**Background**
A builder of wafer measuring tools needs a prealigner for 300 mm wafers. The tool's robot sets wafers down slightly off centre and at any angle. The prealigner finds centre and notch, turns the notch to the angle asked, and reports the offset so that the robot can correct it.

**Goals**
- Accept wafers up to 4 mm off centre; report centre to 0.15 mm, set notch to 0.25 degrees.
- Take at most 5 s between hand-overs.
- Touch only the wafer's back, never with metal. Keep 2 mm clear elsewhere while carrying or turning it.
- Keep hold of a turning wafer if current fails, and at vacuum down to -60 kPa.
- Draw air inward at 0.5 m/s on average where moving parts emerge below the wafer.

**Constraints**
- 300 units a year.
- Wafer: 0.775 mm thick, 128 g.
- Robot blade: solid, 100 mm wide, 5 mm thick, reaching 30 mm past the wafer's centre. It needs 10 mm free under the wafer, 185 to 230 mm above the mounting face.
- Envelope 390 x 275 x 275 mm, wafer excepted; 8.5 kg at most.
- Mounting: four M8 bolts on 291 x 207 mm, two 5 mm pins 291 mm apart, 12 mm outside one long bolt row.
- The host supplies 24 V, an amplifier for a 50 W, 100 V servo, vacuum at -80 kPa, air at 0.4 MPa and exhaust of 15 l/min at -20 kPa. Tubes are 1/4 inch; motor power comes on a heavy-duty plug with a 21 x 21 mm insert; signals use one 25-way and two 9-way D-subs.
- Cleanroom, 15 to 35 °C.

The maker has a general precision shop for machining, sheet metal and assembly, with suppliers for castings, mouldings, heat treatment, finishing, electronics, optics and catalogue parts.

**Design reasoning**

**What the wafer and the blade ask**

The wafer weighs only 1.3 N, so strength hardly matters. Slip does. Its inertia is ½ x 0.128 x 0.15² = 0.00144 kg m². If every start and stop is ramped at 2500 degrees/s² (43.6 rad/s²), the chuck must pass on 0.063 N m.

The blade decides more. It is solid and reaches past the centre, exactly where a chuck has to stand. The wafer must therefore be taken over above the chuck and then brought down to it.

**Lift the wafer, not the spindle**

One way is to raise the chuck. Spindle, drive and vacuum joint would then all travel, and the measuring height would depend on a slide. I keep the spindle fixed and lift a light fork round it.

The fork is U-shaped, 156 mm wide, with 139 mm between its arms, so the 100 mm blade passes. Its throat lies 42.5 mm past the centre and the blade stops at 30. Three pads carry the wafer on a radius of about 74.5 mm. Their tops lie 2.5 mm below the chuck face when down and, after a 15 mm stroke, 12.5 mm above it. The pads stand 3 mm out of the fork. At 1.5 mm its arms would pass only 1.5 mm under the wafer and its front strip 1.15 mm, short of the 2 mm asked.

Only two heights are needed and the host has air, so a 16 mm bore cylinder does the work: 201 mm² x 0.4 MPa = 80 N. A ball guide keeps the fork level. The push rod's head floats in a T-slot, so cylinder and guide don't fight. Throttles set the lift to 0.7 s.

**Fitting a 150 mm radius into a 390 mm envelope**

The edge sensor must stand 150 mm from the spindle. Its tower reaches 42.5 mm further, and 19 mm more at the outer end of its adjustment. With the spindle in the middle of the base, that end lies at 211.5 mm, beyond half of 390. I move the spindle 49.5 mm off the middle, which brings the end to 162 mm on a deck whose edge is at 170.

The deck is a 340 x 240 x 12 mm aluminium plate. Spindle housing, lift and tower all fasten to it, so the loop from chuck to sensor is short. Pockets 9 mm deep take about 570 g out of it. Four posts carry it on the host's bolts, and two of them take the pins, one in a hole and one in a slot.

**Turning without slip or play**

The spindle runs in two 15 x 28 x 7 mm bearings, 83 mm apart and preloaded by a wave washer. The lower one sits 69 mm above the floor. A 72 mm long servo in line doesn't fit below it, and the vacuum joint needs that end too. The motor stands beside the spindle and drives it by a toothed belt, 18 to 72 teeth.

The standard grooves leave 0.04 mm at each tooth flank. At the large pulley's 34 mm radius that is 0.08 / 34 = 0.14 degrees, over half the notch tolerance, and the small pulley adds as much. The controller therefore scans and stops in the same sense of rotation, and must end each turn at a creep, since braking from speed can carry the spindle across that play.

The chuck is dissipative PEEK, 50 mm across. Its grooves cover about 750 mm². Of the host's -60 kPa a check valve in the line takes 5, and the other 55 give 41 N. At an assumed friction of 0.25 and a mean radius of 18 mm it holds about 0.18 N m, nearly three times the need.

**Vacuum into a turning shaft**

Two PTFE lip seals carry the vacuum to the spindle. Housed in a fixed block, they would have to absorb every error between block and shaft. The union instead runs on the spindle in two small bearings of its own. Two shoulder screws only stop it turning and falling, with 0.75 mm of float each way.

The chuck valve is open without current, so a power cut leaves the wafer gripped. A check valve bridges a drop in the supply. The fork may rise only when a switch finds the chuck vented.

**Seeing the rim**

A bare lamp 35 mm above the detector is the simple choice. With the wafer 8 mm over the detector, it stands 27 mm above the rim. For a rim 4 mm off the beam its light leans by 4/27, so 1 mm of wafer bow looks like 0.15 mm of offset. That uses up the whole 0.15 mm. An aspheric lens of 35 mm focus makes the light parallel instead.

The light comes through a 0.8 mm pinhole. With the detector 8 mm below the wafer, the shadow's edge is 0.8 / 35 x 8 = 0.18 mm wide, three pixels of the line detector. A 45 degree mirror folds the path: upright, the pinhole would stand 43 mm up in a head that is now 33 mm high.

The gap runs from 190 to 213 mm above the floor. The tower slides in a deck slot, 1 mm inward and 19 mm outward, and four screws in two rows clamp it so that it can't cock.

**Keeping dirt below the wafer**

Spindle and lift rods leave the column through gaps of about 0.75 mm. A baffle closes the hollow cap, and the exhaust draws on it. The gaps in cap and baffle add up to about 270 mm², so 15 l/min gives 0.9 m/s inward.

**How the pieces are made**

At 300 a year, and with seats that need cutting anyway, most structural parts are milled from 6061-T6 and black anodised. This asks for inside corners with a cutter's radius, and for related seats that can be cut in one holding. Housing, pulleys and union are turned. The covers of base, column and tower are stainless sheet of 0.8 or 1 mm, laser cut; only the tower's cover, the home flag and the switch bracket need folds. The spindle is 420 stainless, because its seal track is hardened.

Servo, belt, bearings, seals, guide, cylinder, valves, switches, fittings, connectors and optics are bought.

**Order of assembly**

1. Posts and column posts go on the deck, then lift guide, cylinder and carriage.
2. The housing is bolted down and the spindle lowered into it. The lower bearing follows from below and the motor from above, then pulleys, belt and union.
3. The optics are built into the tower, which is lowered onto its foot through the slot.
4. Valves, hoses, connectors and boards go in.
5. Cap, chuck, lift plate and fork follow, and the covers close it.

**Check against the brief**

- *Centre 0.15 mm, notch 0.25 degrees:* to be tested with a reference wafer.
- *4 mm off centre:* met; the line detector spans 16 mm, 8 each way from the beam.
- *5 s:* to be tested. Two lifts take 1.4 s and up to two turns at 120 rpm, with ramps, 1.6 s. That leaves 2 s for valves, switches and the creep that ends each turn.
- *Contact:* met. Only PEEK touches the wafer, on its back.
- *2 mm clear:* met. The fork's arms lie 3 mm under the wafer and its front strip 2.65 mm, or 2.45 mm if the strip shifts by the 0.2 mm that its screws allow. While the wafer turns, 2.5 mm remain over the pads; under the sensor head 4.2 mm remain with the fork up.
- *Hold without current:* not shown yet. The normally open valve keeps the suction, but an amplifier that brakes the motor as current fails may exceed the 2500 degrees/s² ramp. The buyer must confirm that it lets the spindle coast, or its braking must be worked out against the chuck's grip. *Hold at -60 kPa:* to be tested, as the friction is assumed; by calculation it is nearly three times the need.
- *Inward air:* to be tested; 0.9 m/s is the calculated average over cap and baffle, and the split between them is open.
- *Blade room:* met, 12.5 mm, with the wafer 208 mm up.
- *Envelope:* met, about 351 x 246 x 246 mm over screw heads and elbows.
- *Mass:* met, 7.3 kg.
- *Host interfaces:* met, with three 1/4 inch elbows, a 21 x 21 mm insert, one 25-way and two 9-way D-subs.
- *Mounting:* met, bolts on 291 x 207 mm and pins 291 mm apart, 12 mm outside a long bolt row.
- *Cleanroom, 15 to 35 °C:* to be tested, with a particle count and a run at both temperatures.

Two more points stay open. The robot must leave the gap with less than 4.2 mm of lift, and with at most 2.2 mm to keep 2 mm clear under the head; the buyer has yet to say whether it can, or the head must go higher. If current fails during a hand-over, the fork sinks slowly and leaves the wafer on the blade. Once the blade has drawn back more than 30 mm, the wafer can tip: the lift valve must become one that holds its position without current, unless the buyer can rule this case out.

Some trade-offs remain. The spindle has no brake. The levelling screws only jack: the posts must be shimmed and the screws backed off before bolting, or the deck bows. The vent elbow has to be swung aside before the tower is moved. Belt and dry-running seals wear, and are reached through the bottom cover, once the prealigner is off its bolts.

design.py (build123d, millimetres) builds the pieces and their assembly, and ends with product, the parts list, where each made piece names the folder of its shop programs. Its other words: bodies: what moves as one, the first standing still; joins: how the copies of a body hold; joints: a tree, each at 0 in the pose drawn; after: joints that move first; holds_by: the pair that keeps a setting, or hand, or load; stops: copies that meet at the end of a range; couples: gears, screws, belts and cables; order: each copy with the way it comes from, and how far; show: about six seconds of the product at work; stands: false if it is held, hung or bolted down; mounted: what a wall, door or bench holds; part_of: the larger machine; yearly: how many are made in a year; spec: the ratings, loads, sizes and flows of such a product; drives: what moves each axis; tools: tool points with their payload; harnesses: wires and cables with their ends, holds and runs, cut to length. Part 1 of 4:

FILE: design.py
"""300 mm wafer prealigner: vacuum chuck on a belt-driven spindle, air-lifted fork, optical edge sensor."""

from math import acos, cos, degrees, radians, sin, sqrt

from build123d import *


UP, DOWN, RIGHT, LEFT, BACK, FRONT = (0, 0, 1), (0, 0, -1), (1, 0, 0), (-1, 0, 0), (0, 1, 0), (0, -1, 0)
BOTH = (-1, 1)
CUT = Mode.SUBTRACT

# Metric screws
PITCH = {2: 0.4, 2.5: 0.45, 3: 0.5, 4: 0.7, 5: 0.8, 6: 1, 8: 1.25}
CLEAR = {2: 2.4, 2.5: 2.9, 3: 3.4, 4: 4.5, 5: 5.5, 8: 9}
SUNK = {3: 6, 4: 8, 5: 9.5}
CAP_HEAD = {2: (3.8, 1.5), 2.5: (4.5, 2), 3: (5.5, 2.5), 4: (7, 3), 5: (8.5, 4)}  # across, key
PAN_HEAD = {2.5: (5, 2.1), 3: (5.6, 2.4), 4: (8, 3.1)}  # across, high
TRUSS_HEAD = {4: (7.8, 2.2), 5: (10.4, 2.8)}
NUT = {3: (5.5, 2.4), 4: (7, 3.2), 5: (8, 2.5)}  # across, high; M5 is a thin nut
SERRATED = {3: (3.2, 5.5, 0.45), 4: (4.3, 7, 0.5), 5: (5.3, 9, 0.6)}  # safety washers: bore, across, thick
EDGE = 0.4  # chamfer of machined edges that show
FLAT_HEAD = 2.24  # ISO 10642 head, in screw diameters
WASHER_T, SHEET, BEND_R, SHEET_CORNER = 0.8, 1, 1, 2
DOWEL_D, REAM_STOCK = 3, 0.1  # ISO 2338 m6 pins in H7 holes
DOWEL_L, PILOT_PLAY = 12, 0.04  # a pilot's play comes off the shaft
DOWEL_DEPTH = DOWEL_L / 2 + 0.5
OVERSIZE = 0.08  # of bought seals and filters that are pressed into their seats

# Base
BASE_L, BASE_W, BASE_R = 340, 240, 9
POST, POST_H, DECK_T = 34, 65, 12
DECK_Z = POST_H + DECK_T
POST_X, POST_Y = (BASE_L - POST) / 2, (BASE_W - POST) / 2
MOUNT_X, JACK_X, MOUNT_Y, JACK_BORE, JACK_L = 145.5, 160.5, 103.5, 12.5, 16
LOCATOR, LOCATOR_D, LOCATOR_SLIDE = (MOUNT_X - POST_X, 115.5 - POST_Y), 5, 2  # hole and slot for the host's ISO 2338 pins
LOCATOR_DEPTH, LOCATOR_FIT = 8, LOCATOR_D + 0.08  # slides on the m6 pins with 0.05 to 0.1 of play; jacking by 1 takes 0.04 of it
DECK_SCREW_X, DECK_SCREW_YS, DECK_SUNK = 152.5, (94, 113), 6
# The levelling screws only jack: the posts are then shimmed, and the screws backed off, before the host's bolts are tightened
LEVELLING_SCREWS = [(JACK_X, MOUNT_Y), (-JACK_X, MOUNT_Y), (JACK_X, -MOUNT_Y)]  # none in the locating post
SPARE_HOLES = [(-162, 10), (-162, 77.5)]
COVER_H, COVER_Z = 75.5, 38
COVER_THREAD = 6.5
LONG_COVER, LONG_SCREW, SHORT_COVER, SHORT_SCREW = 300, 144, 199, 93.5
BOTTOM_T, BOTTOM_GAP, BOTTOM_SPACER = 0.8, 1, 60
BOTTOM_Z = POST_H - BOTTOM_SPACER - BOTTOM_T
BOTTOM_SCREWS = [(x, s * 114.5) for x in (-127.5, 0, 127.5) for s in BOTH]
ACCESS, ACCESS_W, ACCESS_L = (-127, -54), 27, 92
ACCESS_SCREWS = [(0, s * 40.5) for s in BOTH]
POCKET_DEPTH, UNDER_SUNK = 9, 5
DECK_POCKETS = [(-38, -75, 142, 68), (-139, 40, 32, 76), (90, -68, 30, 86), (47, 45, 52, 96), (-6, -4, 46, 16),
                (-93, 13, 44, 40), (-111, 59, 16, 42), (2, 66, 30, 24)]  # middle, length, width

# Column
COLUMN, COLUMN_W, COLUMN_L, COLUMN_H, CAP_H = (-54, 37), 118, 148, 85, 16
CAP_Z = DECK_Z + COLUMN_H
CAP_TOP, CAP_RIM, CAP_EDGE, CAP_SUNK, GAP_SEAL = 4, 5, 2, 4, 1.5
PILLAR_W, PILLAR_L = 11, 20
PILLAR_X, PILLAR_Y = COLUMN_W / 2 - SHEET - PILLAR_W / 2, COLUMN_L / 2 - SHEET - PILLAR_L / 2
PILLAR_SCREWS = [(0, s * 5) for s in BOTH]
COLUMN_SIDE_SCREW, COVER_GAP = 60.5, 0.5
CAP_BLOCK, BAFFLE_SCREW, BAFFLE_Z = (30, 28), (42, 61), CAP_Z - SHEET
DUCT, DUCT_D = (-24, -18), 6  # where the suction hose rises to the cap

# Spindle
AXIS, WAFER_R = (-49.5, 45), 150
CHUCK_D, CHUCK_Z, CHUCK_H, CHUCK_SEAT = 50, 179.5, 16, 6
WAFER_Z = CHUCK_Z + CHUCK_H
GROOVE_RS, GROOVE_W, GROOVE_DEPTH, CHUCK_SCREW_R, CHUCK_SUNK = (17, 22), 2.5, 0.5, 11, 5
SHAFT_D, BEARING_D, BEARING_W, SHOULDER_D, NOSE_D, NOSE_H, TAIL_D = 15, 28, 7, 19, 30, 10, 10
SPINDLE_Z, THREAD_Z, LOW_BEARING_Z, TOP_BEARING_Z = 11, 40, 69, 152
SPACER_BORE, BEARING_SPLIT = SHAFT_D + 0.2, 19.2
NOSE_Z, HOUSING_TOP = CHUCK_Z + CHUCK_SEAT, TOP_BEARING_Z + BEARING_W
HOUSING_D, HOUSING_BORE, PILOT_D, FLANGE_D, FLANGE_T, FLANGE_FLAT = 40, 24, 34, 60, 6, 21
HOUSING_SCREW_R, RETAINER_SCREW_R, RETAINER_T, WAVE_H = 25, 17, 3, 2
WAIST_D, WAIST_ZS, LOCK_THREAD_L, LOCK_PITCH = SHAFT_D - 0.2, (LOW_BEARING_Z + BEARING_W + 3, TOP_BEARING_Z - 3), 10, 1
UNDERCUT, UNDERCUT_L = 0.4, 1  # room for the grinding wheel at a shoulder
VACUUM_BORE, PLUG, PLUG_THREAD, TAIL_BORE_L, CROSS_HOLE, CHUCK_PORT = 10, 6, 7.6, 58, 2, 4
SEAL_GROOVE_R, SEAL_GROOVE_W, SEAL_GROOVE_DEPTH = 6.9, 2, 1.15  # for O-ring 12 x 1.5
TAIL_TIP_D, TAIL_LEAD = 8.8, 1.8  # cone that opens the seals' lips
TRACK_D = TAIL_D - 0.01  # g6, so that the union's bearings slide on by hand
PORT_GROOVE_W, PORT_EDGE = 3, 0.3  # floor of the groove round the cross hole, and the chamfer of both its mouths

# Belt drive, 3M profile of 3 mm pitch, with six teeth of the small pulley in mesh
BIG_TEETH, SMALL_TEETH, BELT_TEETH, BIG_D, SMALL_D = 72, 18, 84, 68, 16.43
BELT_TOOTH, CORD_RISE = (1.17, 0.87, 3), 0.38  # the catalogue's 3M tooth, 1.78 wide: height, radius, flank angle
PULLEY_GROOVE, PULLEY_TIP_R = (1.28, 0.91, 7), 0.3  # the standard 3M groove, 1.9 wide: depth, radius, flank angle
PULLEY_Z, PULLEY_W, BELT_W, BELT_T, LOCKNUT_H = 48, 7, 6, 1.2, 7
BIG_HUB_D, BIG_GRUB_Z, SMALL_HUB_D, SMALL_HUB_H, FLAT, GRUB_FLAT_L, GRUB_L = 26, 61, 22, 7, 0.5, 8, 6
BELT_FLANGE_D, BELT_FLANGE_BORE, BELT_FLANGE_T, BELT_FLANGE_SCREW_R, BELT_LEAD = BIG_D + 4, 27, 1.5, 17.5, 0.4
BELT_CENTRES, MOTOR_ANGLE = 52, 126
BELT_PHASE = (MOTOR_ANGLE + 180) * BIG_TEETH / 360  # pitches from the large pulley's first groove to the middle of its wrap
ROTOR_TURN = (MOTOR_ANGLE - (BELT_PHASE + BELT_TEETH / 2) * 360 / SMALL_TEETH) % (360 / SMALL_TEETH)  # puts the small pulley in mesh
MOTOR = (AXIS[0] + BELT_CENTRES * cos(radians(MOTOR_ANGLE)), AXIS[1] + BELT_CENTRES * sin(radians(MOTOR_ANGLE)))
MOTOR_W, MOTOR_H, MOTOR_PILOT, MOTOR_SCREW_R, MOTOR_SHAFT, MOTOR_SHAFT_L = 40, 72, 30, 23, 8, 25
MOTOR_LEADS = [(9, 48), (-5, 64)]  # power, encoder: across and up the side
MOTOR_OUTLET, MOTOR_FLANGE, MOTOR_RELIEF = 4, 5, 8.5
MOTOR_PLATE_L, MOTOR_PLATE_W, MOTOR_PLATE_T, MOTOR_PLATE_Y, TENSION_TRAVEL = 86, 49, 5, 3, 4
MOTOR_PLATE_SCREWS = [(s * 36.5, y) for s in BOTH for y in (3, 19)]
CABLE_HOLE, CABLE_HOLE_D = (-20, 92), 22

# Rotary vacuum union and home sensor
BRIDGE_SPACER, BRIDGE_L, BRIDGE_W, BRIDGE_T = 30, 104, 14, 4
BRIDGE_Z = POST_H - BRIDGE_SPACER - BRIDGE_T
BRIDGE_SCREWS = [(s * 46, 0) for s in BOTH]
UNION_D, UNION_L, UNION_FLAT, UNION_NECK, UNION_ANGLES = 42, 25, 16, 24, (45, 225)
# The union runs on the spindle in two bearings of its own. Two shoulder screws in the bridge only keep it from turning and falling:
# it floats 0.75 each way on them, and the bridge stands 0.45 off at most
HANGER_D, HANGER_L, HANGER_HEAD, HANGER_THREAD, HANGER_HOLE, UNION_FLOAT = 4, 10, 7, 7, 5.5, 0.5
UNION_SCREWS = [(0, s * 16.5) for s in BOTH]
UNION_FLANGE_T = HANGER_L - UNION_FLOAT
UNION_PORT_Z = BRIDGE_Z - UNION_FLOAT - UNION_FLANGE_T / 2
UNION_Z, UNION_NECK_L = UNION_PORT_Z - UNION_L / 2, (UNION_L - UNION_FLANGE_T) / 2
UNION_BORE, UNION_LAND, CHANNEL_D, CHANNEL_W = TAIL_D + 1, 6, 13, 3
LIP_SEAL_D, LIP_SEAL_W = 16, 4
UNION_BEARING_D, UNION_BEARING_W, UNION_BEARING_SPLIT = 19, 5, 12.1
UNION_SEAT = UNION_BEARING_D - 0.01  # M7 for 6800: a light press, which leaves the thin rings their play
HOME_R, HOME_EARS, HOME_EAR_T = 28, [(s * 9.5, 0) for s in BOTH], 2
FLAG_SCREWS = [(17.5, s * 4) for s in BOTH]
FLAG_HEEL, FLAG_FOOT, FLAG_W, FLAG_BLADE = 13.5, 8, 16, 5
FLAG_PATH = [(FLAG_HEEL, -SHEET / 2), (HOME_R, -SHEET / 2), (HOME_R, -8)]

# Lift
LIFT, STROKE = (AXIS[0], -18), 15
FORK_Z, FORK_T, FORK_W, FORK_R = 184.5, 5.5, 156, 32
FORK_FRONT, FORK_TIP, FORK_THROAT, FORK_ARM, THROAT_R = -82.5, 18.5, -42.5, 8.5, 35  # from the spindle
PAD_R, PAD_SIDE, PAD_D, PAD_RISE = 74.5, (74, 10), 4, 3  # the rise keeps fork and strip over 2 clear of the wafer
PADS = [(-PAD_SIDE[0], PAD_SIDE[1]), PAD_SIDE, (0, -PAD_R)]
PAD_SEAT, PAD_SEAT_DEPTH, PAD_COLLAR, STRIP_THREAD, FORK_SUNK = PAD_D + 1.2, 1.2, 1, 4.7, 3.2
KEEPER_W, KEEPER_L, KEEPER_T, KEEPER_SCREWS = 6.5, 15, 2.5, [(0, s * 4.5) for s in BOTH]
STRIP_L, STRIP_H, STRIP_SCREW = 38, 6.2, 11.5
LIFT_PLATE_W, LIFT_PLATE_L, LIFT_PLATE_T, LIFT_PLATE_EDGE = 36, 29, 4, 0.8
FORK_SCREWS = [(-13, -9.5), (13, -9.5), (0, 5)]
ROD_D, LIFT_ROD_D, RODS = 8, 10, [(s * 11, 0) for s in BOTH]
CARRIAGE_Z, CARRIAGE_H, CARRIAGE_T, CARRIAGE_SUNK = 94, 48, 22, 5
T_NECK, T_WIDTH, T_STEP, PUSH_ROD_HOLE = 6, 12, 3, 12
PUSH_STUD, PUSH_NECK, PUSH_NECK_L, PUSH_HEAD = 6.5, 5, 4.3, 2.7
ROD_STUD, ROD_THREAD, RELIEF_D, RELIEF_L, SPANNER, SPANNER_L = 8, 7.5, {4: 3, 5: 3.9}, 1.6, {8: 7, 10: 8}, 6
PUSH_FLATS_Z, ROD_FLATS_Z = 16.5, 7
GUIDE_H, RAIL_W, RAIL_H, RAIL_L, RAIL_Z, RAIL_PITCH, BLOCK_Z, BLOCK_HOLES = 13, 12, 8, 70, 123, 25, 116, 10
BLOCK_W, BLOCK_L, BLOCK_SEAT = 27, 45, 2
GUIDE_RELIEF = 0.3  # rail and block are pressed to their seats' left shoulders while they are screwed tight, and stand free on the right
BLOCK_SEAT_W = BLOCK_W + GUIDE_RELIEF
STAND_W, STAND_T, STAND_H, STAND_SCREWS = 32, 9, 83, [(s * 11, 0) for s in BOTH]
RAIL_Y = LIFT[1] + CARRIAGE_T / 2 + GUIDE_H
RAIL_SEAT, RAIL_SEAT_W, RAIL_SUNK, STAND_DOWELS = 1, RAIL_W + GUIDE_RELIEF, 4.5, [(s * 4.5, 0.5) for s in BOTH]
STAND = (LIFT[0], RAIL_Y - RAIL_SEAT + STAND_T / 2)
CYLINDER_W, CYLINDER_H, CYLINDER_BORE, CYLINDER_HOLES, CYLINDER_PORTS = 29, 37, 16, 10, (6, 28)
CYLINDER_SWITCHES = [(2 - CYLINDER_W / 2, -3.5, 0), (2 - CYLINDER_W / 2, 3.5, STROKE)]  # down, up
CYLINDER_Z, PISTON_Z, PISTON_H, PISTON_TOP, BUFFER_D, BUFFER_H = POST_H - CYLINDER_H, 5, 9, POST_H + 3.5, 12, 2

# Sensor tower; x from the beam
BEAM = (AXIS[0] + WAFER_R, AXIS[1])
TOWER_W, HEAD_X, DETECTOR_X, NECK_X, UPRIGHT_X, TOWER_BACK = 35, -21.5, -17.5, 18.5, 33.5, 42.5
NECK_Z, DETECTOR_Z, GAP_Z, HEAD_Z, HEAD_H = 165, 172, 190, 213, 33
NECK_SCREW_ZS, LID_T, LID_W, LID_R = (196, 207), 1.5, 33, 3
HEAD_LID_Z, HEAD_LID_H, HEAD_LID_SCREWS = 17.5, 29.5, [(-13, 11.25), (13, -11.25)]
NECK_LID_W, NECK_LID_SCREWS = 12, [(0, s * 18) for s in BOTH]
DETECTOR_LID_H, DETECTOR_LID_SCREWS = 16, [(s * 12.5, -4) for s in BOTH]
TOWER_SCREW_X, TOWER_SCREW_ZS, TOWER_COVER_Z, TOWER_COVER_H, TOWER_COVER_R = 14.5, (110, 154.5), 77.5, 101, 4
UPRIGHT_W = TOWER_W + 0.6  # the folded cover seats on it and clears the detector's housing
COVER_FRONT, COVER_SIDE = DETECTOR_X - 0.3 - SHEET / 2, (UPRIGHT_W + SHEET) / 2
TOWER_COVER_PATH = [(TOWER_BACK, -COVER_SIDE), (COVER_FRONT, -COVER_SIDE), (COVER_FRONT, COVER_SIDE), (TOWER_BACK, COVER_SIDE)]
LENS_D, LENS_Z, LENS_APERTURE, JIG_HOLES = 30, 1.5, 28, [(s * 13.5, -13.5) for s in BOTH]
LENS_F, LENS_INDEX, LENS_RIM, LENS_ROOM_H = 35, 1.52, 2, 12
MIRROR_L, MIRROR_W, MIRROR_T, MIRROR_DROP, BOSS_X = 16, 6, 1, 1.5, 5  # set down its slope, where the cone of light is wider
OPTIC_Z, OPTIC_D, BARREL_L, PINHOLE_X = 22, 16, 9, 2.5  # folded light path of 35
PINHOLE_D, PINHOLE_T, DIFFUSER_D, DIFFUSER_T = 0.8, 0.1, 7.4, 1
HOLDER_X = PINHOLE_X + PINHOLE_T + DIFFUSER_T
LAMP_THREAD, LAMP_PITCH, LAMP_THREAD_L, LAMP_MOUTH = 8, 0.5, 4, 4
HOLDER_L, HOLDER_NOSE, HOLDER_SLOT, LED_BORE, LED_SEAT, LED_SHOULDER, LED_FLANGE = 6, 2.2, 1, 3.1, 4, 4.5, 1
LED_X = HOLDER_X + LED_SHOULDER + LED_FLANGE
HEAD_SCREWS, LAMP_GRUB_X, LAMP_WIRE = [(22.5, s * 11) for s in BOTH], 21.5, (29.5, -12)
DETECTOR_SCREWS, DETECTOR_SCREW_Z, DETECTOR_BOARD_HOLES = (-6, 6), 182, (9, 12.5)
SLOT_X, SLOT_L, SLOT_W, SLOT_R, SET_IN, SET_OUT = 20.5, 84, 43, 5, 1, 19
FOOT_W, FOOT_T, TONGUE_H, FOOT_SCREWS = 70, 6, 3, [(15, 0), (35, 0)]
FOOT_SUNK, NECK_SUNK, OPTIC_SUNK = 5, 7.5, 3.5
CLAMP_SCREWS = [(x, s * 29) for x in (4, 37) for s in BOTH]  # two rows, so that the slackened tower can't cock
UPRIGHT_Z, UPRIGHT_R = POST_H + TONGUE_H, 1
LUG_X, LUG_H, HEEL_H, NECK_SCREW_MOUTH, INDEX_DEPTH = TOWER_SCREW_X - 6, 11, 15, 5.4, 0.8
MARK_REACH, MARK_DROP, MARK_DEPTH = 4.5, 2, 0.25
MARKS = [((0, 0), (0, MARK_DROP)), ((-MARK_REACH, MARK_DROP), (MARK_REACH, MARK_DROP)),
         ((MARK_REACH, MARK_DROP), (MARK_REACH, 2 * MARK_DROP))]  # where the rim may lie: along x, and below the gap
LENS_SEAT, LIGHT_WAY, WIRE_HOLE, BLOW_HOLE, JIG_HOLE = LENS_D + 0.1, OPTIC_D - 1, 3.1, 5, 3
FOOT_DOWELS, HEAD_DOWELS, NECK_DOWELS = [(25, s * 12) for s in BOTH], [(29, s * 6) for s in BOTH], [(0, 186), (13, 186)]
NECK_DOWEL_L, HEAD_DOWEL_L, HEAD_DOWEL_IN = 24, 8, 5
WIRE_WAY_W, WIRE_WAY_H, WIRE_WAY_DEPTH = 10.5, 26, 7.5
BUSH_D, BUSH_BORE, BUSH_L, NECK_END = 3, 2.4, 59, (HEAD_Z - NECK_Z - WIRE_WAY_H) / 2
LEAD_ROOM, LEAD_ROOM_W, LEAD_ROOM_H, LEAD_ROOM_DEPTH = (UPRIGHT_X, -3, 15.5), 24.5, 18, 6.5
GLASS_L, GLASS_W, GLASS_T = 25, 15, 1
DETECTOR_H = 15.5  # with its raised socket, which brings it close under the wafer
LIGHT_SHAFT, DETECTOR_ROOM, DETECTOR_BOARD_W, BLOW_HOLE_Z = (22, 12.5), (27, 16, 5), 33, 10
WIRE_WINDOW, WIRE_WINDOW_SIZE, TIE_MOUNT_H, TIE_MOUNT_SEAT = (-5, 0), (18, 26), 5, 1.5

# Connectors
PANEL, PANEL_W, PANEL_L = (130.5, -36.5), 41, 113
PANEL_SCREWS, EARTH_STUD = [(0, s * 52) for s in BOTH], (-10, -40.5)
CONTROL_PLUG, ENCODER_PLUG, SENSOR_SOCKET = (-11.5, -8), (9.5, 23.5), (9.5, -23.5)
DSUB = {9: (16.9, 25, 30.8), 25: (39, 47, 53)}  # IEC 60807-3 shells E and B: mouth, posts, flange
DSUBS = [(CONTROL_PLUG, 25), (ENCODER_PLUG, 9), (SENSOR_SOCKET, 9)]
JACK_POSTS = [(x, y + s * DSUB[ways][1] / 2) for (x, y), ways in DSUBS for s in BOTH]
POWER, POWER_W, POWER_INSERT, POWER_SCREWS = (118.5, 93.5), 24.4, 21, [(s * 15, 0) for s in BOTH]  # size 21 x 21 heavy-duty socket
GASKET_T, POWER_FLANGE_T, POWER_H, POWER_SEAL_H, LATCH_Z, LATCH_W, LATCH_SWING = 3, 2, 23.5, 2.5, 97, 31, 170
GASKET_LIP, GASKET_LIP_H = 0.8, 1.2  # the gasket wraps the flange's edge
POWER_L, INSERT_DEPTH, DSUB_BACK, INSERT_SCREW, INSERT_SCREW_SLOT = 26, 17.5, 5, (-POWER_INSERT / 2, 0, -13), 0.7
INSERT_H, SHROUD_DEPTH, PIN_D = 24, 10, 2.5
EARTH_SCREWS = [(86, 106), (115, -103)]  # for the socket's earth, and for the strap to the stud
TIE_POSTS, TIE_POST_L, TIE_Z = [(16, 92), (80, 92), (98, -6), (-92, -27), (-18, -27), (-4, 24), (38, -109)], 40, 33
INLINE_PLUGS = [(48, 99, TIE_Z + 3), (48, 86.5, TIE_Z - 3)]  # where the motor's power and encoder leads unplug
CUP_L, OUTLET_D, OUTLET_L = 3, 4, 2  # solder cups; collars where a bought unit's lead leaves it
VALVE_LEAD, SWITCH_LEAD, HOME_LEAD = (-5, 0, 24), (0, 12, -12), (4.6, -3, 3)
BOARD, BOARD_W, BOARD_L, BOARD_T, BOARD_HOLES, BOARD_SPACER = (47, 45), 52, 120, 1.6, (22, 56), 10

# Sockets on the boards, with the net of each pin
DETECTOR_PLUG, DETECTOR_NETS = (-12.5, 0), ["+5V", "CLOCK", "GND", "START", "GND", "VIDEO"]
LAMP_PLUG, LAMP_NETS = (0, -11.5), ["LED_A", "GND"]
CONTROL_NETS = ["+24V_IN", "GND", "OUT_COM", "HOME_OUT", "UP_OUT", "DOWN_OUT", "GRIP_OUT", "CMD_COM", "RELEASE_CMD", "LIFT_CMD"]
SIGNAL_NETS = ["GND", "EDGE_P", "EDGE_N", "START_P", "START_N", "CLOCK_P", "CLOCK_N", "GND", "VIDEO_OUT"]
BOARD_SOCKETS = {  # name, place and turn on the interface board
    "J1": ("Control", 20.5, 37, 90, CONTROL_NETS),
    "J2": ("Edge signal", 20.5, -9, 90, SIGNAL_NETS),
    "J3": ("Detector", 20.5, -29, 90, DETECTOR_NETS),
    "J4": ("Valves", 0, 55.5, 0, ["+24V", "LIFT_COIL", "+24V", "RELEASE_COIL"]),
    "J5": ("Switches", -20.5, 33, 270, ["+24V", "GRIP", "FREE", "GND", "DOWN", "GND", "UP", "GND"]),
    "J6": ("Home", -20.5, 17, 270, ["+24V", "HOME", "GND"]),
}

# Air and vacuum
PORT_X, PORT_Y, PORT_PITCH = 162, -70, 22.5
PORTS = [(PORT_X, PORT_Y + k * PORT_PITCH) for k in range(4)]  # exhaust, air, vacuum, vent
ELBOW_ANGLES, ELBOW_HEX_H, ELBOW_Z, ELBOW_L, TUBE_D = (-84, -63, -56, 106), 8, 13, 16, 6.35  # push-in for 1/4 inch tube
FITTING_L, PORT_THREAD, HOSE_D, THROTTLE_REACH, THROTTLE_RISE = 14, 5.5, 4, 18, 9.5
SECOND_NEEDLE = 11  # from the dual throttle's stud to its meter-in needle
TEE_L, TEE_RISE, TEE_REACH, CHECK_L = 26, 10, 16, 28
MANIFOLD, MANIFOLD_W, MANIFOLD_L, MANIFOLD_H, GALLERY_Z = (55, -66), 30, 72, 18, 7
MANIFOLD_Z, GALLERY_D, VALVE_PORT = POST_H - MANIFOLD_H, 2.5, 2
MANIFOLD_SCREWS = [(s * 10, s * 31.5) for s in BOTH]
INLETS, OUTLETS = (-24, -12, 12, 24), (-18, -6, 18)  # exhaust, air, vacuum, vent; up, down, chuck
LIFT_VALVE_Y, CHUCK_VALVE_Y, VALVE_PITCH, VALVE_SCREW, VALVE_H = -15, 18, 6, 13.5, 12
FILTER, FILTER_L, FILTER_DROP, FILTER_FOOT, FILTER_SCREWS = (6, -4), 44, 12, 2, [(-15, s * 14) for s in BOTH]
SWITCH_Z, SWITCH_W, SWITCH_L, SWITCH_PORT, SWITCH_SCREWS = 48, 10, 52, -6, (-15, 15)
BRACKET_SCREWS, BRACKET_W, BRACKET_LEG = [(-18, s * 14) for s in BOTH], 42, -(SWITCH_W + SHEET) / 2
BRACKET_PATH = [(-24, -SHEET / 2), (BRACKET_LEG, -SHEET / 2), (BRACKET_LEG, SWITCH_Z - POST_H - 6)]

# Case for the calibration card
CASE, CASE_W, CASE_L, CASE_H, TRAY_H, KNUCKLE_R, KNUCKLE_X = (-67.5, -93), 45, 45, 6.5, 3.5, 1.7, 13
TRAY_FLOOR, CARD = 0.8, (42.8, 36.4, 3.3)  # CompactFlash type I


# ---- Patterns and features

def corners(x, y):
    return [(x, y), (-x, y), (-x, -y), (x, -y)]


def ring(radius, count, first=0):
    return [(radius * cos(radians(first + k * 360 / count)), radius * sin(radians(first + k * 360 / count))) for k in range(count)]


def level(points, z, about=(0, 0)):
    """Plan points round a centre, at a height."""
    return [(about[0] + x, about[1] + y, z) for x, y in points]


def heading(angle):
    return (cos(radians(angle)), sin(radians(angle)), 0)


def facing(point, way=UP):
    """A work plane that looks along way; on an upright face its y points up."""
    return Plane(origin=point, z_dir=way, x_dir=(1, 0, 0) if abs(way[2]) == 1 else (-way[1], way[0], 0))


def seats(points, way=UP):
    return [facing(point, way).location for point in points]


def on_face(points, origin, way):
    return [tuple(facing(origin, way).from_local_coords(point)) for point in points]


def slab(width, length, height, radius=0, at=(0, 0, 0), way=UP, mode=Mode.ADD):
    """A rectangle, extruded along way (against it if the height is negative)."""
    with BuildSketch(facing(at, way)) as outline:
        RectangleRounded(width, length, radius) if radius else Rectangle(width, length)
    extrude(outline.sketch, amount=height, dir=way, mode=mode)


def slots(points, length, width, depth, angle=0):
    with BuildSketch() as outline:
        with Locations(*points):
            SlotCenterToCenter(length, width, rotation=angle)
    extrude(outline.sketch, amount=depth, mode=CUT)


def hexagon(across, z, height, mode=Mode.ADD):
    with BuildSketch(Plane.XY.offset(z)) as outline:
        RegularPolygon(across / 2, 6, major_radius=False)
    extrude(outline.sketch, amount=height, mode=mode)


def stepped(steps, start=0, plane=Plane.XY, mode=Mode.ADD):
    """A turned body from (diameter, z at which it ends) steps."""
    profile, z = [(0, start)], start
    for diameter, end in steps:
        profile += [(diameter / 2, z), (diameter / 2, end)]
        z = end
    with BuildSketch(Plane.XZ) as half:
        Polygon(*profile, (0, z), align=None)
    revolve(plane * half.sketch, Axis(plane.origin, plane.z_dir), mode=mode)


def drill(points, way, diameter, depth):
    """Holes into a face that looks along way."""
    with Locations(*seats(points, way)):
        Cylinder(diameter / 2, depth, align=(Align.CENTER, Align.CENTER, Align.MAX), mode=CUT)


def tap(points, way, size, depth):
    """Blind threads, drilled two pitches deeper."""
    drill(points, way, size - PITCH[size], depth + 2 * PITCH[size])
    drill(points, way, size, depth)


def counterbore(points, way, size, sunk, depth):
    drill(points, way, CLEAR[size], depth)
    drill(points, way, SUNK[size], sunk)


def countersink(points, way, size, depth):
    drill(points, way, CLEAR[size], depth)
    with Locations(*seats(points, way)):
        Cone(size / 2, FLAT_HEAD * size / 2, (FLAT_HEAD - 1) * size / 2, align=(Align.CENTER, Align.CENTER, Align.MAX), mode=CUT)


def dowel_holes(points, way, depth, diameter=DOWEL_D):
    """Blind reamed holes, drilled a little deeper."""
    drill(points, way, diameter - REAM_STOCK, depth + 0.6)
    drill(points, way, diameter, depth)


def engrave(start, end, way, depth):
    """A line as a pointed 90 degree cutter leaves it."""
    line = Vector(end) - Vector(start)
    with BuildSketch(Plane(Vector(start) + line / 2, x_dir=line, z_dir=way)) as mouth:
        SlotCenterToCenter(line.length, 2.1 * depth)
    extrude(mouth.sketch, amount=-depth, taper=45, mode=CUT)


def rim(part, z, diameter):
    """The round edge of that diameter at that height."""
    return [e for e in part.edges().filter_by(GeomType.CIRCLE) if abs(e.radius - diameter / 2) < 0.001 and abs(e.arc_center.Z - z) < 0.001]


def top_edges(part):
    return part.faces().sort_by(Axis.Z)[-1].outer_wire().edges()


def bottom_edges(part):
    return part.faces().sort_by(Axis.Z)[0].outer_wire().edges()


def dee(length, width, z, height, at=(0, 0), mode=Mode.ADD):
    """The D-sub outline, along y."""
    with BuildSketch(Plane.XY.offset(z)) as outline:
        with Locations(at):
            Trapezoid(length + 0.8, width, 80, rotation=90)
        fillet(outline.vertices(), width / 2 - 1.6)
    extrude(outline.sketch, amount=height, dir=UP, mode=mode)


PILLARS = [(COLUMN[0] + x, COLUMN[1] + y) for x, y in corners(PILLAR_X, PILLAR_Y)]
HOUSING_SCREWS = ring(HOUSING_SCREW_R, 3, MOTOR_ANGLE + 60)
RETAINER_SCREWS = ring(RETAINER_SCREW_R, 3, MOTOR_ANGLE)
CHUCK_SCREWS = ring(CHUCK_SCREW_R, 3, 60)
MOTOR_SCREWS = ring(MOTOR_SCREW_R, 2, 45)
BELT_FLANGE_SCREWS = ring(BELT_FLANGE_SCREW_R, 3, 60)
BAFFLE_SCREWS = corners(*BAFFLE_SCREW)
CAP_AXIS, CAP_LIFT, CAP_DUCT = ((x - COLUMN[0], y - COLUMN[1]) for x, y in (AXIS, LIFT, DUCT))
CONTACTS = corners(4.5, 4.5)
SIDE_MARKS = {way: [[(x, way[1] * TOWER_W / 2, GAP_Z - DETECTOR_Z - drop) for x, drop in line] for line in MARKS] for way in (FRONT, BACK)}


# ---- Base

def make_deck():
    with BuildPart() as deck:
        slab(BASE_L, BASE_W, DECK_T, BASE_R)
        chamfer(top_edges(deck) + bottom_edges(deck), EDGE)
        for x, y, length, width in DECK_POCKETS:
            slab(length, width, POCKET_DEPTH, 6, (x, y, 0), mode=CUT)
        slab(SLOT_L, SLOT_W, DECK_T, SLOT_R, (BEAM[0] + SLOT_X, BEAM[1], 0), mode=CUT)
        slab(PANEL_W - 4, PANEL_L - 22, DECK_T, 3.5, (*PANEL, 0), mode=CUT)
        slab(ACCESS_W - 7, ACCESS_L - 26, DECK_T, 5, (*ACCESS, 0), mode=CUT)
        slab(MOTOR_W + 2, MOTOR_W + TENSION_TRAVEL + 1, DECK_T, 5, (*MOTOR, 0), mode=CUT)
        slab(POWER_INSERT + 2, POWER_INSERT + 2, DECK_T, 3.5, (*POWER, 0), mode=CUT)
        drill([(*AXIS, DECK_T)], UP, PILOT_D, DECK_T)
        drill([(*LIFT, DECK_T)], UP, PUSH_ROD_HOLE, DECK_T)
        drill([(*CABLE_HOLE, DECK_T)], UP, CABLE_HOLE_D, DECK_T)
        drill([(*DUCT, DECK_T)], UP, DUCT_D, DECK_T)
        drill(level(corners(MOUNT_X, MOUNT_Y), DECK_T), UP, CLEAR[8], DECK_T)
        drill(level(corners(JACK_X, MOUNT_Y), DECK_T), UP, JACK_BORE, DECK_T)
        counterbore([p for y in DECK_SCREW_YS for p in level(corners(DECK_SCREW_X, y), DECK_T)], UP, 5, DECK_SUNK, DECK_T)
        counterbore([p for at in PILLARS for p in level(PILLAR_SCREWS, 0, at)] + level(STAND_SCREWS, 0, STAND), DOWN, 4, UNDER_SUNK, DECK_T)
        dowel_holes(level(STAND_DOWELS, DECK_T, STAND), UP, DOWEL_DEPTH)
        # Through threads; the four M5 ports take a fitting from each side
        drill(level(PORTS, DECK_T), UP, 5, DECK_T)
        drill(level(SPARE_HOLES, DECK_T) + level(ACCESS_SCREWS, DECK_T, ACCESS) + level(HOUSING_SCREWS, DECK_T, AXIS), UP, 4, DECK_T)
        drill(level(POWER_SCREWS, DECK_T, POWER) + level(PANEL_SCREWS, DECK_T, PANEL)
              + level(corners(CYLINDER_HOLES, CYLINDER_HOLES), DECK_T, LIFT), UP, 3, DECK_T)
        # Blind threads for all that hangs below
        tap(level(MOTOR_PLATE_SCREWS, 0, MOTOR) + level(BRIDGE_SCREWS, 0, AXIS) + level(CLAMP_SCREWS, 0, BEAM)
            + level(MANIFOLD_SCREWS, 0, MANIFOLD) + level(EARTH_SCREWS, 0), DOWN, 4, 8.3)
        tap(level(BOTTOM_SCREWS, 0) + level(corners(*BOARD_HOLES), 0, BOARD) + level(FILTER_SCREWS, 0, FILTER)
            + level(BRACKET_SCREWS, 0, ACCESS) + level(TIE_POSTS, 0), DOWN, 3, 7)
    return deck.part


def make_corner_post():
    with BuildPart() as post:
        slab(POST, POST, POST_H)
        fillet(post.edges().filter_by(Axis.Z).group_by(Axis.X)[-1].sort_by(Axis.Y)[-1], BASE_R)
        chamfer(top_edges(post) + bottom_edges(post), EDGE)
        drill([(MOUNT_X - POST_X, MOUNT_Y - POST_Y, POST_H)], UP, CLEAR[8], POST_H)
        jack = [(JACK_X - POST_X, MOUNT_Y - POST_Y, POST_H)]
        drill(jack, UP, 8, POST_H)
        drill(jack, UP, JACK_BORE, POST_H - JACK_L)
        tap([(DECK_SCREW_X - POST_X, y - POST_Y, POST_H) for y in DECK_SCREW_YS], UP, 5, 11)
        tap([(LONG_SCREW - POST_X, POST / 2, COVER_Z)], BACK, 4, COVER_THREAD)
        tap([(POST / 2, SHORT_SCREW - POST_Y, COVER_Z)], RIGHT, 4, COVER_THREAD)
    return post.part


def make_corner_post_left():
    with BuildPart() as post:
        add(make_corner_post())
        mirror(about=Plane.YZ, mode=Mode.REPLACE)
    return post.part


def make_locating_post():
    with BuildPart() as post:
        add(make_corner_post())
        dowel_holes([(*LOCATOR, 0)], DOWN, LOCATOR_DEPTH, LOCATOR_D)
        drill([(*LOCATOR, 0)], DOWN, LOCATOR_FIT, LOCATOR_DEPTH)
        chamfer(rim(post, 0, LOCATOR_FIT), EDGE)
    return post.part


def make_slotted_post():
    with BuildPart() as post:
        add(make_corner_post_left())
        slots([(-LOCATOR[0], LOCATOR[1])], LOCATOR_SLIDE, LOCATOR_FIT, LOCATOR_DEPTH)
        chamfer(post.faces().sort_by(Axis.Z)[0].inner_wires().sort_by(Axis.Y)[-1].edges(), EDGE)
    return post.part


def flat_cover(length, height, screw, radius, size=4):
    with BuildPart() as cover:
        slab(length, height, SHEET, radius)
        drill([(s * screw, 0, SHEET) for s in BOTH], UP, CLEAR[size], SHEET)
    return cover.part


def make_long_cover():
    return flat_cover(LONG_COVER, COVER_H, LONG_SCREW, SHEET_CORNER)


def make_short_cover():
    return flat_cover(SHORT_COVER, COVER_H, SHORT_SCREW, SHEET_CORNER)


def make_bottom_cover():
    with BuildPart() as cover:
        with BuildSketch() as outline:
            Rectangle(BASE_L - 2 * BOTTOM_GAP, BASE_W - 2 * BOTTOM_GAP)
            with Locations(*corners(POST_X, POST_Y)):
                Rectangle(POST + 2 * BOTTOM_GAP, POST + 2 * BOTTOM_GAP, mode=CUT)
            fillet(outline.vertices(), SHEET_CORNER)
        extrude(amount=BOTTOM_T)
        drill(level(BOTTOM_SCREWS, BOTTOM_T), UP, CLEAR[3], BOTTOM_T)
    return cover.part


def make_access_plate():
    with BuildPart() as plate:
        slab(ACCESS_W, ACCESS_L, SHEET, 5)
        drill(level(ACCESS_SCREWS, SHEET), UP, CLEAR[4], SHEET)
    return plate.part


def make_connector_plate():
    with BuildPart() as plate:
        slab(PANEL_W, PANEL_L, SHEET, SHEET_CORNER)
        for at, ways in DSUBS:
            dee(DSUB[ways][0] + 2, 10.4, 0, SHEET, at, CUT)
        drill(level(PANEL_SCREWS, SHEET), UP, CLEAR[3], SHEET)
        drill(level(JACK_POSTS, SHEET), UP, 3.2, SHEET)
        drill(level([EARTH_STUD], SHEET), UP, CLEAR[4], SHEET)
    return plate.part


# ---- Column

def make_column_post():
    with BuildPart() as post:
        slab(PILLAR_W, PILLAR_L, COLUMN_H)
        tap(level(PILLAR_SCREWS, 0), DOWN, 4, 10)
        tap([(0, 0, COLUMN_H)], UP, 3, 9)
        tap([(0, PILLAR_L / 2, COLUMN_H / 2)], BACK, 4, COVER_THREAD)
        drill([(PILLAR_W / 2, COLUMN_SIDE_SCREW - PILLAR_Y, COLUMN_H / 2)], RIGHT, 4, PILLAR_W)  # tapped through, to serve either side
    return post.part


def make_column_end_cover():
    return flat_cover(COLUMN_W, COLUMN_H - COVER_GAP, PILLAR_X, 0.5)


def make_column_side_cover():
    return flat_cover(COLUMN_L - 2 * SHEET - COVER_GAP, COLUMN_H - COVER_GAP, COLUMN_SIDE_SCREW, 0.5)


def make_column_cap():
    with BuildPart() as cap:
        slab(COLUMN_W, COLUMN_L, CAP_H, 2.5)
        fillet(top_edges(cap), CAP_EDGE)
        chamfer(bottom_edges(cap), EDGE)
        with BuildSketch() as hollow:
            Rectangle(COLUMN_W - 2 * CAP_RIM, COLUMN_L - 2 * CAP_RIM)
            with Locations(*corners(PILLAR_X, PILLAR_Y)):
                Rectangle(*CAP_BLOCK, mode=CUT)
            fillet(hollow.vertices(), 5.5)
        extrude(amount=CAP_H - CAP_TOP, mode=CUT)
        counterbore(level(corners(PILLAR_X, PILLAR_Y), CAP_H), UP, 3, CAP_SUNK, CAP_H)
        drill([(*CAP_AXIS, CAP_H)], UP, NOSE_D + GAP_SEAL, CAP_H)  # gap seal
        drill(level(RODS, CAP_H, CAP_LIFT), UP, LIFT_ROD_D + GAP_SEAL, CAP_H)  # gap seals
        tap(level(BAFFLE_SCREWS, 0), DOWN, 3, 6.5)
    return cap.part


def make_cap_baffle():
    """Shuts the cap's hollow, on which the exhaust port draws: 15 l/min flow inward through all the gap seals at 0.9 m/s."""
    inset = 2 * (SHEET + COVER_GAP)
    with BuildPart() as baffle:
        with BuildSketch() as outline:
            Rectangle(COLUMN_W - inset, COLUMN_L - inset)
            with Locations(*corners(PILLAR_X, PILLAR_Y)):
                Rectangle(PILLAR_W + 2 * COVER_GAP, PILLAR_L + 2 * COVER_GAP, mode=CUT)
            fillet(outline.vertices(), COVER_GAP)
        extrude(amount=SHEET)
        drill([(*CAP_AXIS, SHEET)], UP, HOUSING_D + GAP_SEAL, SHEET)
        drill(level(RODS, SHEET, CAP_LIFT), UP, LIFT_ROD_D + GAP_SEAL, SHEET)
        drill([(*CAP_DUCT, SHEET)], UP, CLEAR[5], SHEET)
        drill(level(BAFFLE_SCREWS, SHEET), UP, CLEAR[3], SHEET)
    return baffle.part


# ---- Spindle and its drive

def make_spindle_housing():
    height, deck = HOUSING_TOP - LOW_BEARING_Z, DECK_Z - LOW_BEARING_Z
    with BuildPart() as housing:
        stepped([(PILOT_D - PILOT_PLAY, deck), (FLANGE_D, deck + FLANGE_T), (HOUSING_D, height)])
        stepped([(BEARING_D, BEARING_W + WAVE_H), (HOUSING_BORE, height - BEARING_W), (BEARING_D, height)], mode=CUT)  # H7 seats for 6902
        chamfer(rim(housing, 0, PILOT_D - PILOT_PLAY) + rim(housing, 0, BEARING_D) + rim(housing, height, BEARING_D), EDGE)
        slab(FLANGE_D, FLANGE_D, FLANGE_D, 0, (FLANGE_FLAT, 0, deck), RIGHT, CUT)  # clears the motor
        drill(level(ring(HOUSING_SCREW_R, 3, 60), deck + FLANGE_T), UP, CLEAR[4], FLANGE_T)
        tap(level(ring(RETAINER_SCREW_R, 3), height), UP, 3, 6)
    return housing.part


def make_bearing_cap():
    with BuildPart() as cap:
        stepped([(HOUSING_D, RETAINER_T)])
        drill([(0, 0, RETAINER_T)], UP, HOUSING_BORE, RETAINER_T)
        drill(level(ring(RETAINER_SCREW_R, 3), RETAINER_T), UP, CLEAR[3], RETAINER_T)
    return cap.part

def make_spindle():
    top, shoulder, thread, port = (z - SPINDLE_Z for z in (NOSE_Z, HOUSING_TOP, THREAD_Z, UNION_PORT_Z))
    with BuildPart() as spindle:
        stepped([(TRACK_D, thread - UNDERCUT_L), (TAIL_D - UNDERCUT, thread), (SHAFT_D, WAIST_ZS[0] - SPINDLE_Z), (WAIST_D, WAIST_ZS[1] - SPINDLE_Z),
                 (SHAFT_D, shoulder - UNDERCUT_L), (SHAFT_D - UNDERCUT, shoulder), (SHOULDER_D, top - NOSE_H), (NOSE_D - PILOT_PLAY, top)], TAIL_LEAD)
        Cone(TAIL_TIP_D / 2, TRACK_D / 2, TAIL_LEAD, align=(Align.CENTER, Align.CENTER, Align.MIN))
        chamfer(rim(spindle, thread, SHAFT_D) + rim(spindle, top, NOSE_D - PILOT_PLAY), 0.6)
        stepped([(PLUG, PLUG_THREAD), (PLUG - PITCH[PLUG], TAIL_BORE_L), (VACUUM_BORE, top)], mode=CUT)  # vacuum bore, plugged below
        with Locations((0, 0, TAIL_BORE_L)):
            Cone(0, VACUUM_BORE / 2, 1.8, align=(Align.CENTER, Align.CENTER, Align.MAX), mode=CUT)
        with BuildSketch(Plane.XY.offset(top)):
            Circle(SEAL_GROOVE_R + SEAL_GROOVE_W / 2)
            Circle(SEAL_GROOVE_R - SEAL_GROOVE_W / 2, mode=CUT)
        extrude(amount=-SEAL_GROOVE_DEPTH, mode=CUT)
        with BuildSketch(Plane.XZ):  # the cross hole lies in a groove with ramps like the tip's: the upper lip, 9.2 when free, passes clear of it
            with Locations((0, port)):
                Polygon((TAIL_TIP_D / 2, PORT_GROOVE_W / 2), (TAIL_TIP_D / 2, -PORT_GROOVE_W / 2),
                        (TRACK_D / 2, -PORT_GROOVE_W / 2 - TAIL_LEAD), (TRACK_D / 2, PORT_GROOVE_W / 2 + TAIL_LEAD), align=None)
        revolve(axis=Axis.Z, mode=CUT)
        with Locations(*[facing((way[0] * TAIL_TIP_D / 2, 0, port), way) for way in (LEFT, RIGHT)]):
            CounterSinkHole(CROSS_HOLE / 2, CROSS_HOLE / 2 + PORT_EDGE, TAIL_TIP_D / 2, 90)
        slab(SHAFT_D, GRUB_FLAT_L, 2, 0, (SHAFT_D / 2 - FLAT, 0, BIG_GRUB_Z - SPINDLE_Z), RIGHT, CUT)
        tap(level(CHUCK_SCREWS, top), UP, 3, 6.5)
    return spindle.part


def make_bearing_spacer():
    length = TOP_BEARING_Z - LOW_BEARING_Z - BEARING_W
    with BuildPart() as spacer:
        stepped([(SHOULDER_D, length)])
        drill([(0, 0, length)], UP, SPACER_BORE, length)
    return spacer.part


def make_chuck():
    with BuildPart() as chuck:
        stepped([(CHUCK_D, CHUCK_H)])
        chamfer(top_edges(chuck) + bottom_edges(chuck), EDGE)
        stepped([(NOSE_D, CHUCK_SEAT), (CHUCK_PORT, CHUCK_H)], mode=CUT)
        with BuildSketch(Plane.XY.offset(CHUCK_H)):  # vacuum grooves under the 300 mm wafer
            for radius in reversed(GROOVE_RS):
                Circle(radius + GROOVE_W / 2)
                Circle(radius - GROOVE_W / 2, mode=CUT)
            with PolarLocations(GROOVE_RS[-1] / 2, 3):
                Rectangle(GROOVE_RS[-1], GROOVE_W)
        extrude(amount=-GROOVE_DEPTH, mode=CUT)
        counterbore(level(CHUCK_SCREWS, CHUCK_H), UP, 3, CHUCK_SUNK, CHUCK_H)
    return chuck.part


def tooth_form(depth, radius, flank):
    """A belt tooth or its groove: a round end that lies depth along -x, with flanks that open toward +x."""
    with BuildSketch() as form:
        with BuildLine():
            end = CenterArc((radius - depth, 0), radius, 90 + flank, 180 - 2 * flank)
            Polyline(end @ 1, end @ 1 + (end % 1) * radius, end @ 0 - (end % 0) * radius, end @ 0)
        make_face()
    return form.sketch


def toothed_rim(diameter, teeth):
    """Standard 3M grooves: the belt's tooth has 0.04 of room at each flank and 0.11 under its crest."""
    groove = tooth_form(*PULLEY_GROOVE)
    with BuildSketch() as wheel:
        Circle(diameter / 2)
        with PolarLocations(diameter / 2, teeth):
            add(groove, mode=CUT)
        fillet([v for v in wheel.vertices() if Vector(v).length > diameter / 2 - 0.01], PULLEY_TIP_R)
    return wheel.sketch


def make_spindle_pulley():
    height = LOW_BEARING_Z - PULLEY_Z
    with BuildPart() as pulley:
        stepped([(BELT_FLANGE_D, PULLEY_W + 1), (BIG_HUB_D, height - 4), (SHOULDER_D, height)], PULLEY_W)
        extrude(toothed_rim(BIG_D, BIG_TEETH), amount=PULLEY_W)
        drill([(0, 0, height)], UP, SHAFT_D + 0.02, height)
        drill([(BIG_HUB_D / 2, 0, BIG_GRUB_Z - PULLEY_Z)], RIGHT, 4, BIG_HUB_D / 2)
        tap(level(FLAG_SCREWS + BELT_FLANGE_SCREWS, 0), DOWN, 2.5, 5.3)
    return pulley.part


def make_pulley_flange():
    """Carries the belt's lower edge; it goes on after the belt, over locknut and home flag."""
    window = HOME_R + 1.5
    with BuildPart() as flange:
        stepped([(BELT_FLANGE_D, BELT_FLANGE_T)])
        chamfer(top_edges(flange), BELT_LEAD)
        drill([(0, 0, 0)], DOWN, BELT_FLANGE_BORE, BELT_FLANGE_T)
        slab(window, FLAG_W + 2, BELT_FLANGE_T, 4, (window / 2, 0, 0), mode=CUT)
        drill(level(BELT_FLANGE_SCREWS, 0), DOWN, CLEAR[2.5], BELT_FLANGE_T)
    return flange.part


def make_motor_pulley():
    height = SMALL_HUB_H + PULLEY_W
    with BuildPart() as pulley:
        stepped([(SMALL_HUB_D, SMALL_HUB_H - BELT_LEAD)])
        with Locations((0, 0, SMALL_HUB_H)):  # the hub is the lower flange, and falls away to lead the belt in
            Cone(SMALL_HUB_D / 2, SMALL_D / 2 + BELT_T, BELT_LEAD, align=(Align.CENTER, Align.CENTER, Align.MAX))
        extrude(toothed_rim(SMALL_D, SMALL_TEETH), amount=height)
        drill([(0, 0, height)], UP, MOTOR_SHAFT, height)
        drill([(-SMALL_HUB_D / 2, 0, SMALL_HUB_H / 2)], LEFT, 3, SMALL_HUB_D / 2)
    return pulley.part


def make_motor_plate():
    with BuildPart() as plate:
        slab(MOTOR_PLATE_L, MOTOR_PLATE_W, MOTOR_PLATE_T, 4, (0, MOTOR_PLATE_Y, 0))
        drill([(0, 0, 0)], DOWN, MOTOR_PILOT, MOTOR_PLATE_T)  # 40 mm servo flange: pilot 30, two M4 on 46
        drill(level(MOTOR_SCREWS, 0), DOWN, 4, MOTOR_PLATE_T)
        slots(MOTOR_PLATE_SCREWS, TENSION_TRAVEL, CLEAR[4], MOTOR_PLATE_T, 90)
    return plate.part


def make_union_bridge():
    with BuildPart() as bridge:
        slab(BRIDGE_L, BRIDGE_W, BRIDGE_T, 3)
        stepped([(UNION_D, BRIDGE_T)])
        fillet([e for e in bridge.edges().filter_by(Axis.Z) if abs(e.center().X) < UNION_D], 5)
        drill([(0, 0, 0)], DOWN, UNION_NECK + 2, BRIDGE_T)  # clear of the floating union
        drill(level(BRIDGE_SCREWS, 0), DOWN, CLEAR[4], BRIDGE_T)
        drill(level(UNION_SCREWS, 0), DOWN, 3, BRIDGE_T)
        drill(level(HOME_EARS, 0, (HOME_R, 0)), DOWN, 2.5, BRIDGE_T)
    return bridge.part


def make_rotary_union():
    port = UNION_L / 2
    with BuildPart() as union:
        stepped([(UNION_NECK, UNION_NECK_L), (UNION_D, UNION_L - UNION_NECK_L), (UNION_NECK, UNION_L)])
        stepped([(UNION_SEAT, UNION_BEARING_W), (LIP_SEAL_D, port - UNION_LAND / 2), (UNION_BORE, port + UNION_LAND / 2),
                 (LIP_SEAL_D, UNION_L - UNION_BEARING_W), (UNION_SEAT, UNION_L)], mode=CUT)  # behind each bearing an H8 seat for a shaft seal 10 x 16 x 4
        chamfer(rim(union, 0, UNION_SEAT) + rim(union, UNION_L, UNION_SEAT)
                + rim(union, UNION_BEARING_W, LIP_SEAL_D) + rim(union, UNION_L - UNION_BEARING_W, LIP_SEAL_D), EDGE)
        stepped([(CHANNEL_D, port + CHANNEL_W / 2)], port - CHANNEL_W / 2, mode=CUT)  # ring channel
        for angle in UNION_ANGLES:
            mouth = level(ring(UNION_FLAT, 1, angle), port)
            slab(UNION_D, UNION_D, 5, 0, mouth[0], heading(angle), CUT)
            tap(mouth, heading(angle), 5, PORT_THREAD)
            drill(mouth, heading(angle), GALLERY_D, UNION_FLAT)
        drill(level(UNION_SCREWS, UNION_NECK_L), DOWN, HANGER_HOLE, UNION_FLANGE_T)
    return union.part


def folded(path, width, plane):
    """Sheet folded along a middle line, extruded to both sides of its plane."""
    with BuildSketch(plane) as section:
        with BuildLine():
            FilletPolyline(*path, radius=BEND_R + SHEET / 2)
        trace(line_width=SHEET)
    extrude(section.sketch, amount=width / 2, both=True)


def make_home_flag():
    with BuildPart() as flag:
        folded(FLAG_PATH, FLAG_BLADE, Plane.XZ)
        slab(FLAG_FOOT, FLAG_W, -SHEET, SHEET_CORNER, (FLAG_HEEL + FLAG_FOOT / 2, 0, 0))
        drill(level(FLAG_SCREWS, 0), UP, CLEAR[2.5], SHEET)
    return flag.part


# ---- Lift

def make_lift_stand():
    with BuildPart() as stand:
        slab(STAND_W, STAND_T, STAND_H)
        slab(RAIL_SEAT_W, 2 * RAIL_SEAT, STAND_H, 0, (GUIDE_RELIEF / 2, -STAND_T / 2, 0), mode=CUT)  # its left shoulder sets the rail upright
        tap(level(STAND_SCREWS, 0), DOWN, 4, 10)
        dowel_holes(level(STAND_DOWELS, 0), DOWN, DOWEL_DEPTH)
        drill([(0, -STAND_T / 2, RAIL_Z - DECK_Z + k * RAIL_PITCH) for k in (-1, 0, 1)], FRONT, 3, STAND_T)
    return stand.part


def make_carriage():
    with BuildPart() as carriage:
        slab(STAND_W, CARRIAGE_T + BLOCK_SEAT, CARRIAGE_H, 0, (0, BLOCK_SEAT / 2, 0))
        slab(BLOCK_SEAT_W, BLOCK_SEAT, CARRIAGE_H, 0, (GUIDE_RELIEF / 2, (CARRIAGE_T + BLOCK_SEAT) / 2, 0), mode=CUT)  # its left shoulder lies on the guide block, and so sets the fork level
        slab(T_NECK, CARRIAGE_T, T_STEP, mode=CUT)  # T-slot in which the push rod floats
        slab(T_WIDTH, CARRIAGE_T, T_STEP, 0, (0, 0, T_STEP), mode=CUT)
        counterbore(on_face(corners(BLOCK_HOLES, BLOCK_HOLES), (0, -CARRIAGE_T / 2, BLOCK_Z - CARRIAGE_Z), FRONT), FRONT, 3, CARRIAGE_SUNK, CARRIAGE_T)
        tap(level(RODS, CARRIAGE_H), UP, 5, 9.5)
    return carriage.part


def spanner_flats(diameter, z):
    for way in (FRONT, BACK):
        slab(diameter, SPANNER_L, 2, 0, (0, way[1] * SPANNER[diameter] / 2, z), way, CUT)


def make_push_rod():
    head = CARRIAGE_Z + 2 * T_STEP - PUSH_HEAD - PISTON_TOP
    with BuildPart() as rod:
        stepped([(4, -RELIEF_L), (RELIEF_D[4], 0), (ROD_D, head - PUSH_NECK_L), (PUSH_NECK, head), (T_WIDTH - 2, head + PUSH_HEAD)], -PUSH_STUD)
        chamfer(rim(rod, -PUSH_STUD, 4), 0.5)
        spanner_flats(ROD_D, PUSH_FLATS_Z)
    return rod.part


def make_lift_rod():
    length = FORK_Z - LIFT_PLATE_T - CARRIAGE_Z - CARRIAGE_H
    with BuildPart() as rod:
        stepped([(5, -RELIEF_L), (RELIEF_D[5], 0), (LIFT_ROD_D, length)], -ROD_STUD)
        chamfer(rim(rod, -ROD_STUD, 5), 0.5)
        tap([(0, 0, length)], UP, 4, ROD_THREAD)
        spanner_flats(LIFT_ROD_D, ROD_FLATS_Z)
    return rod.part
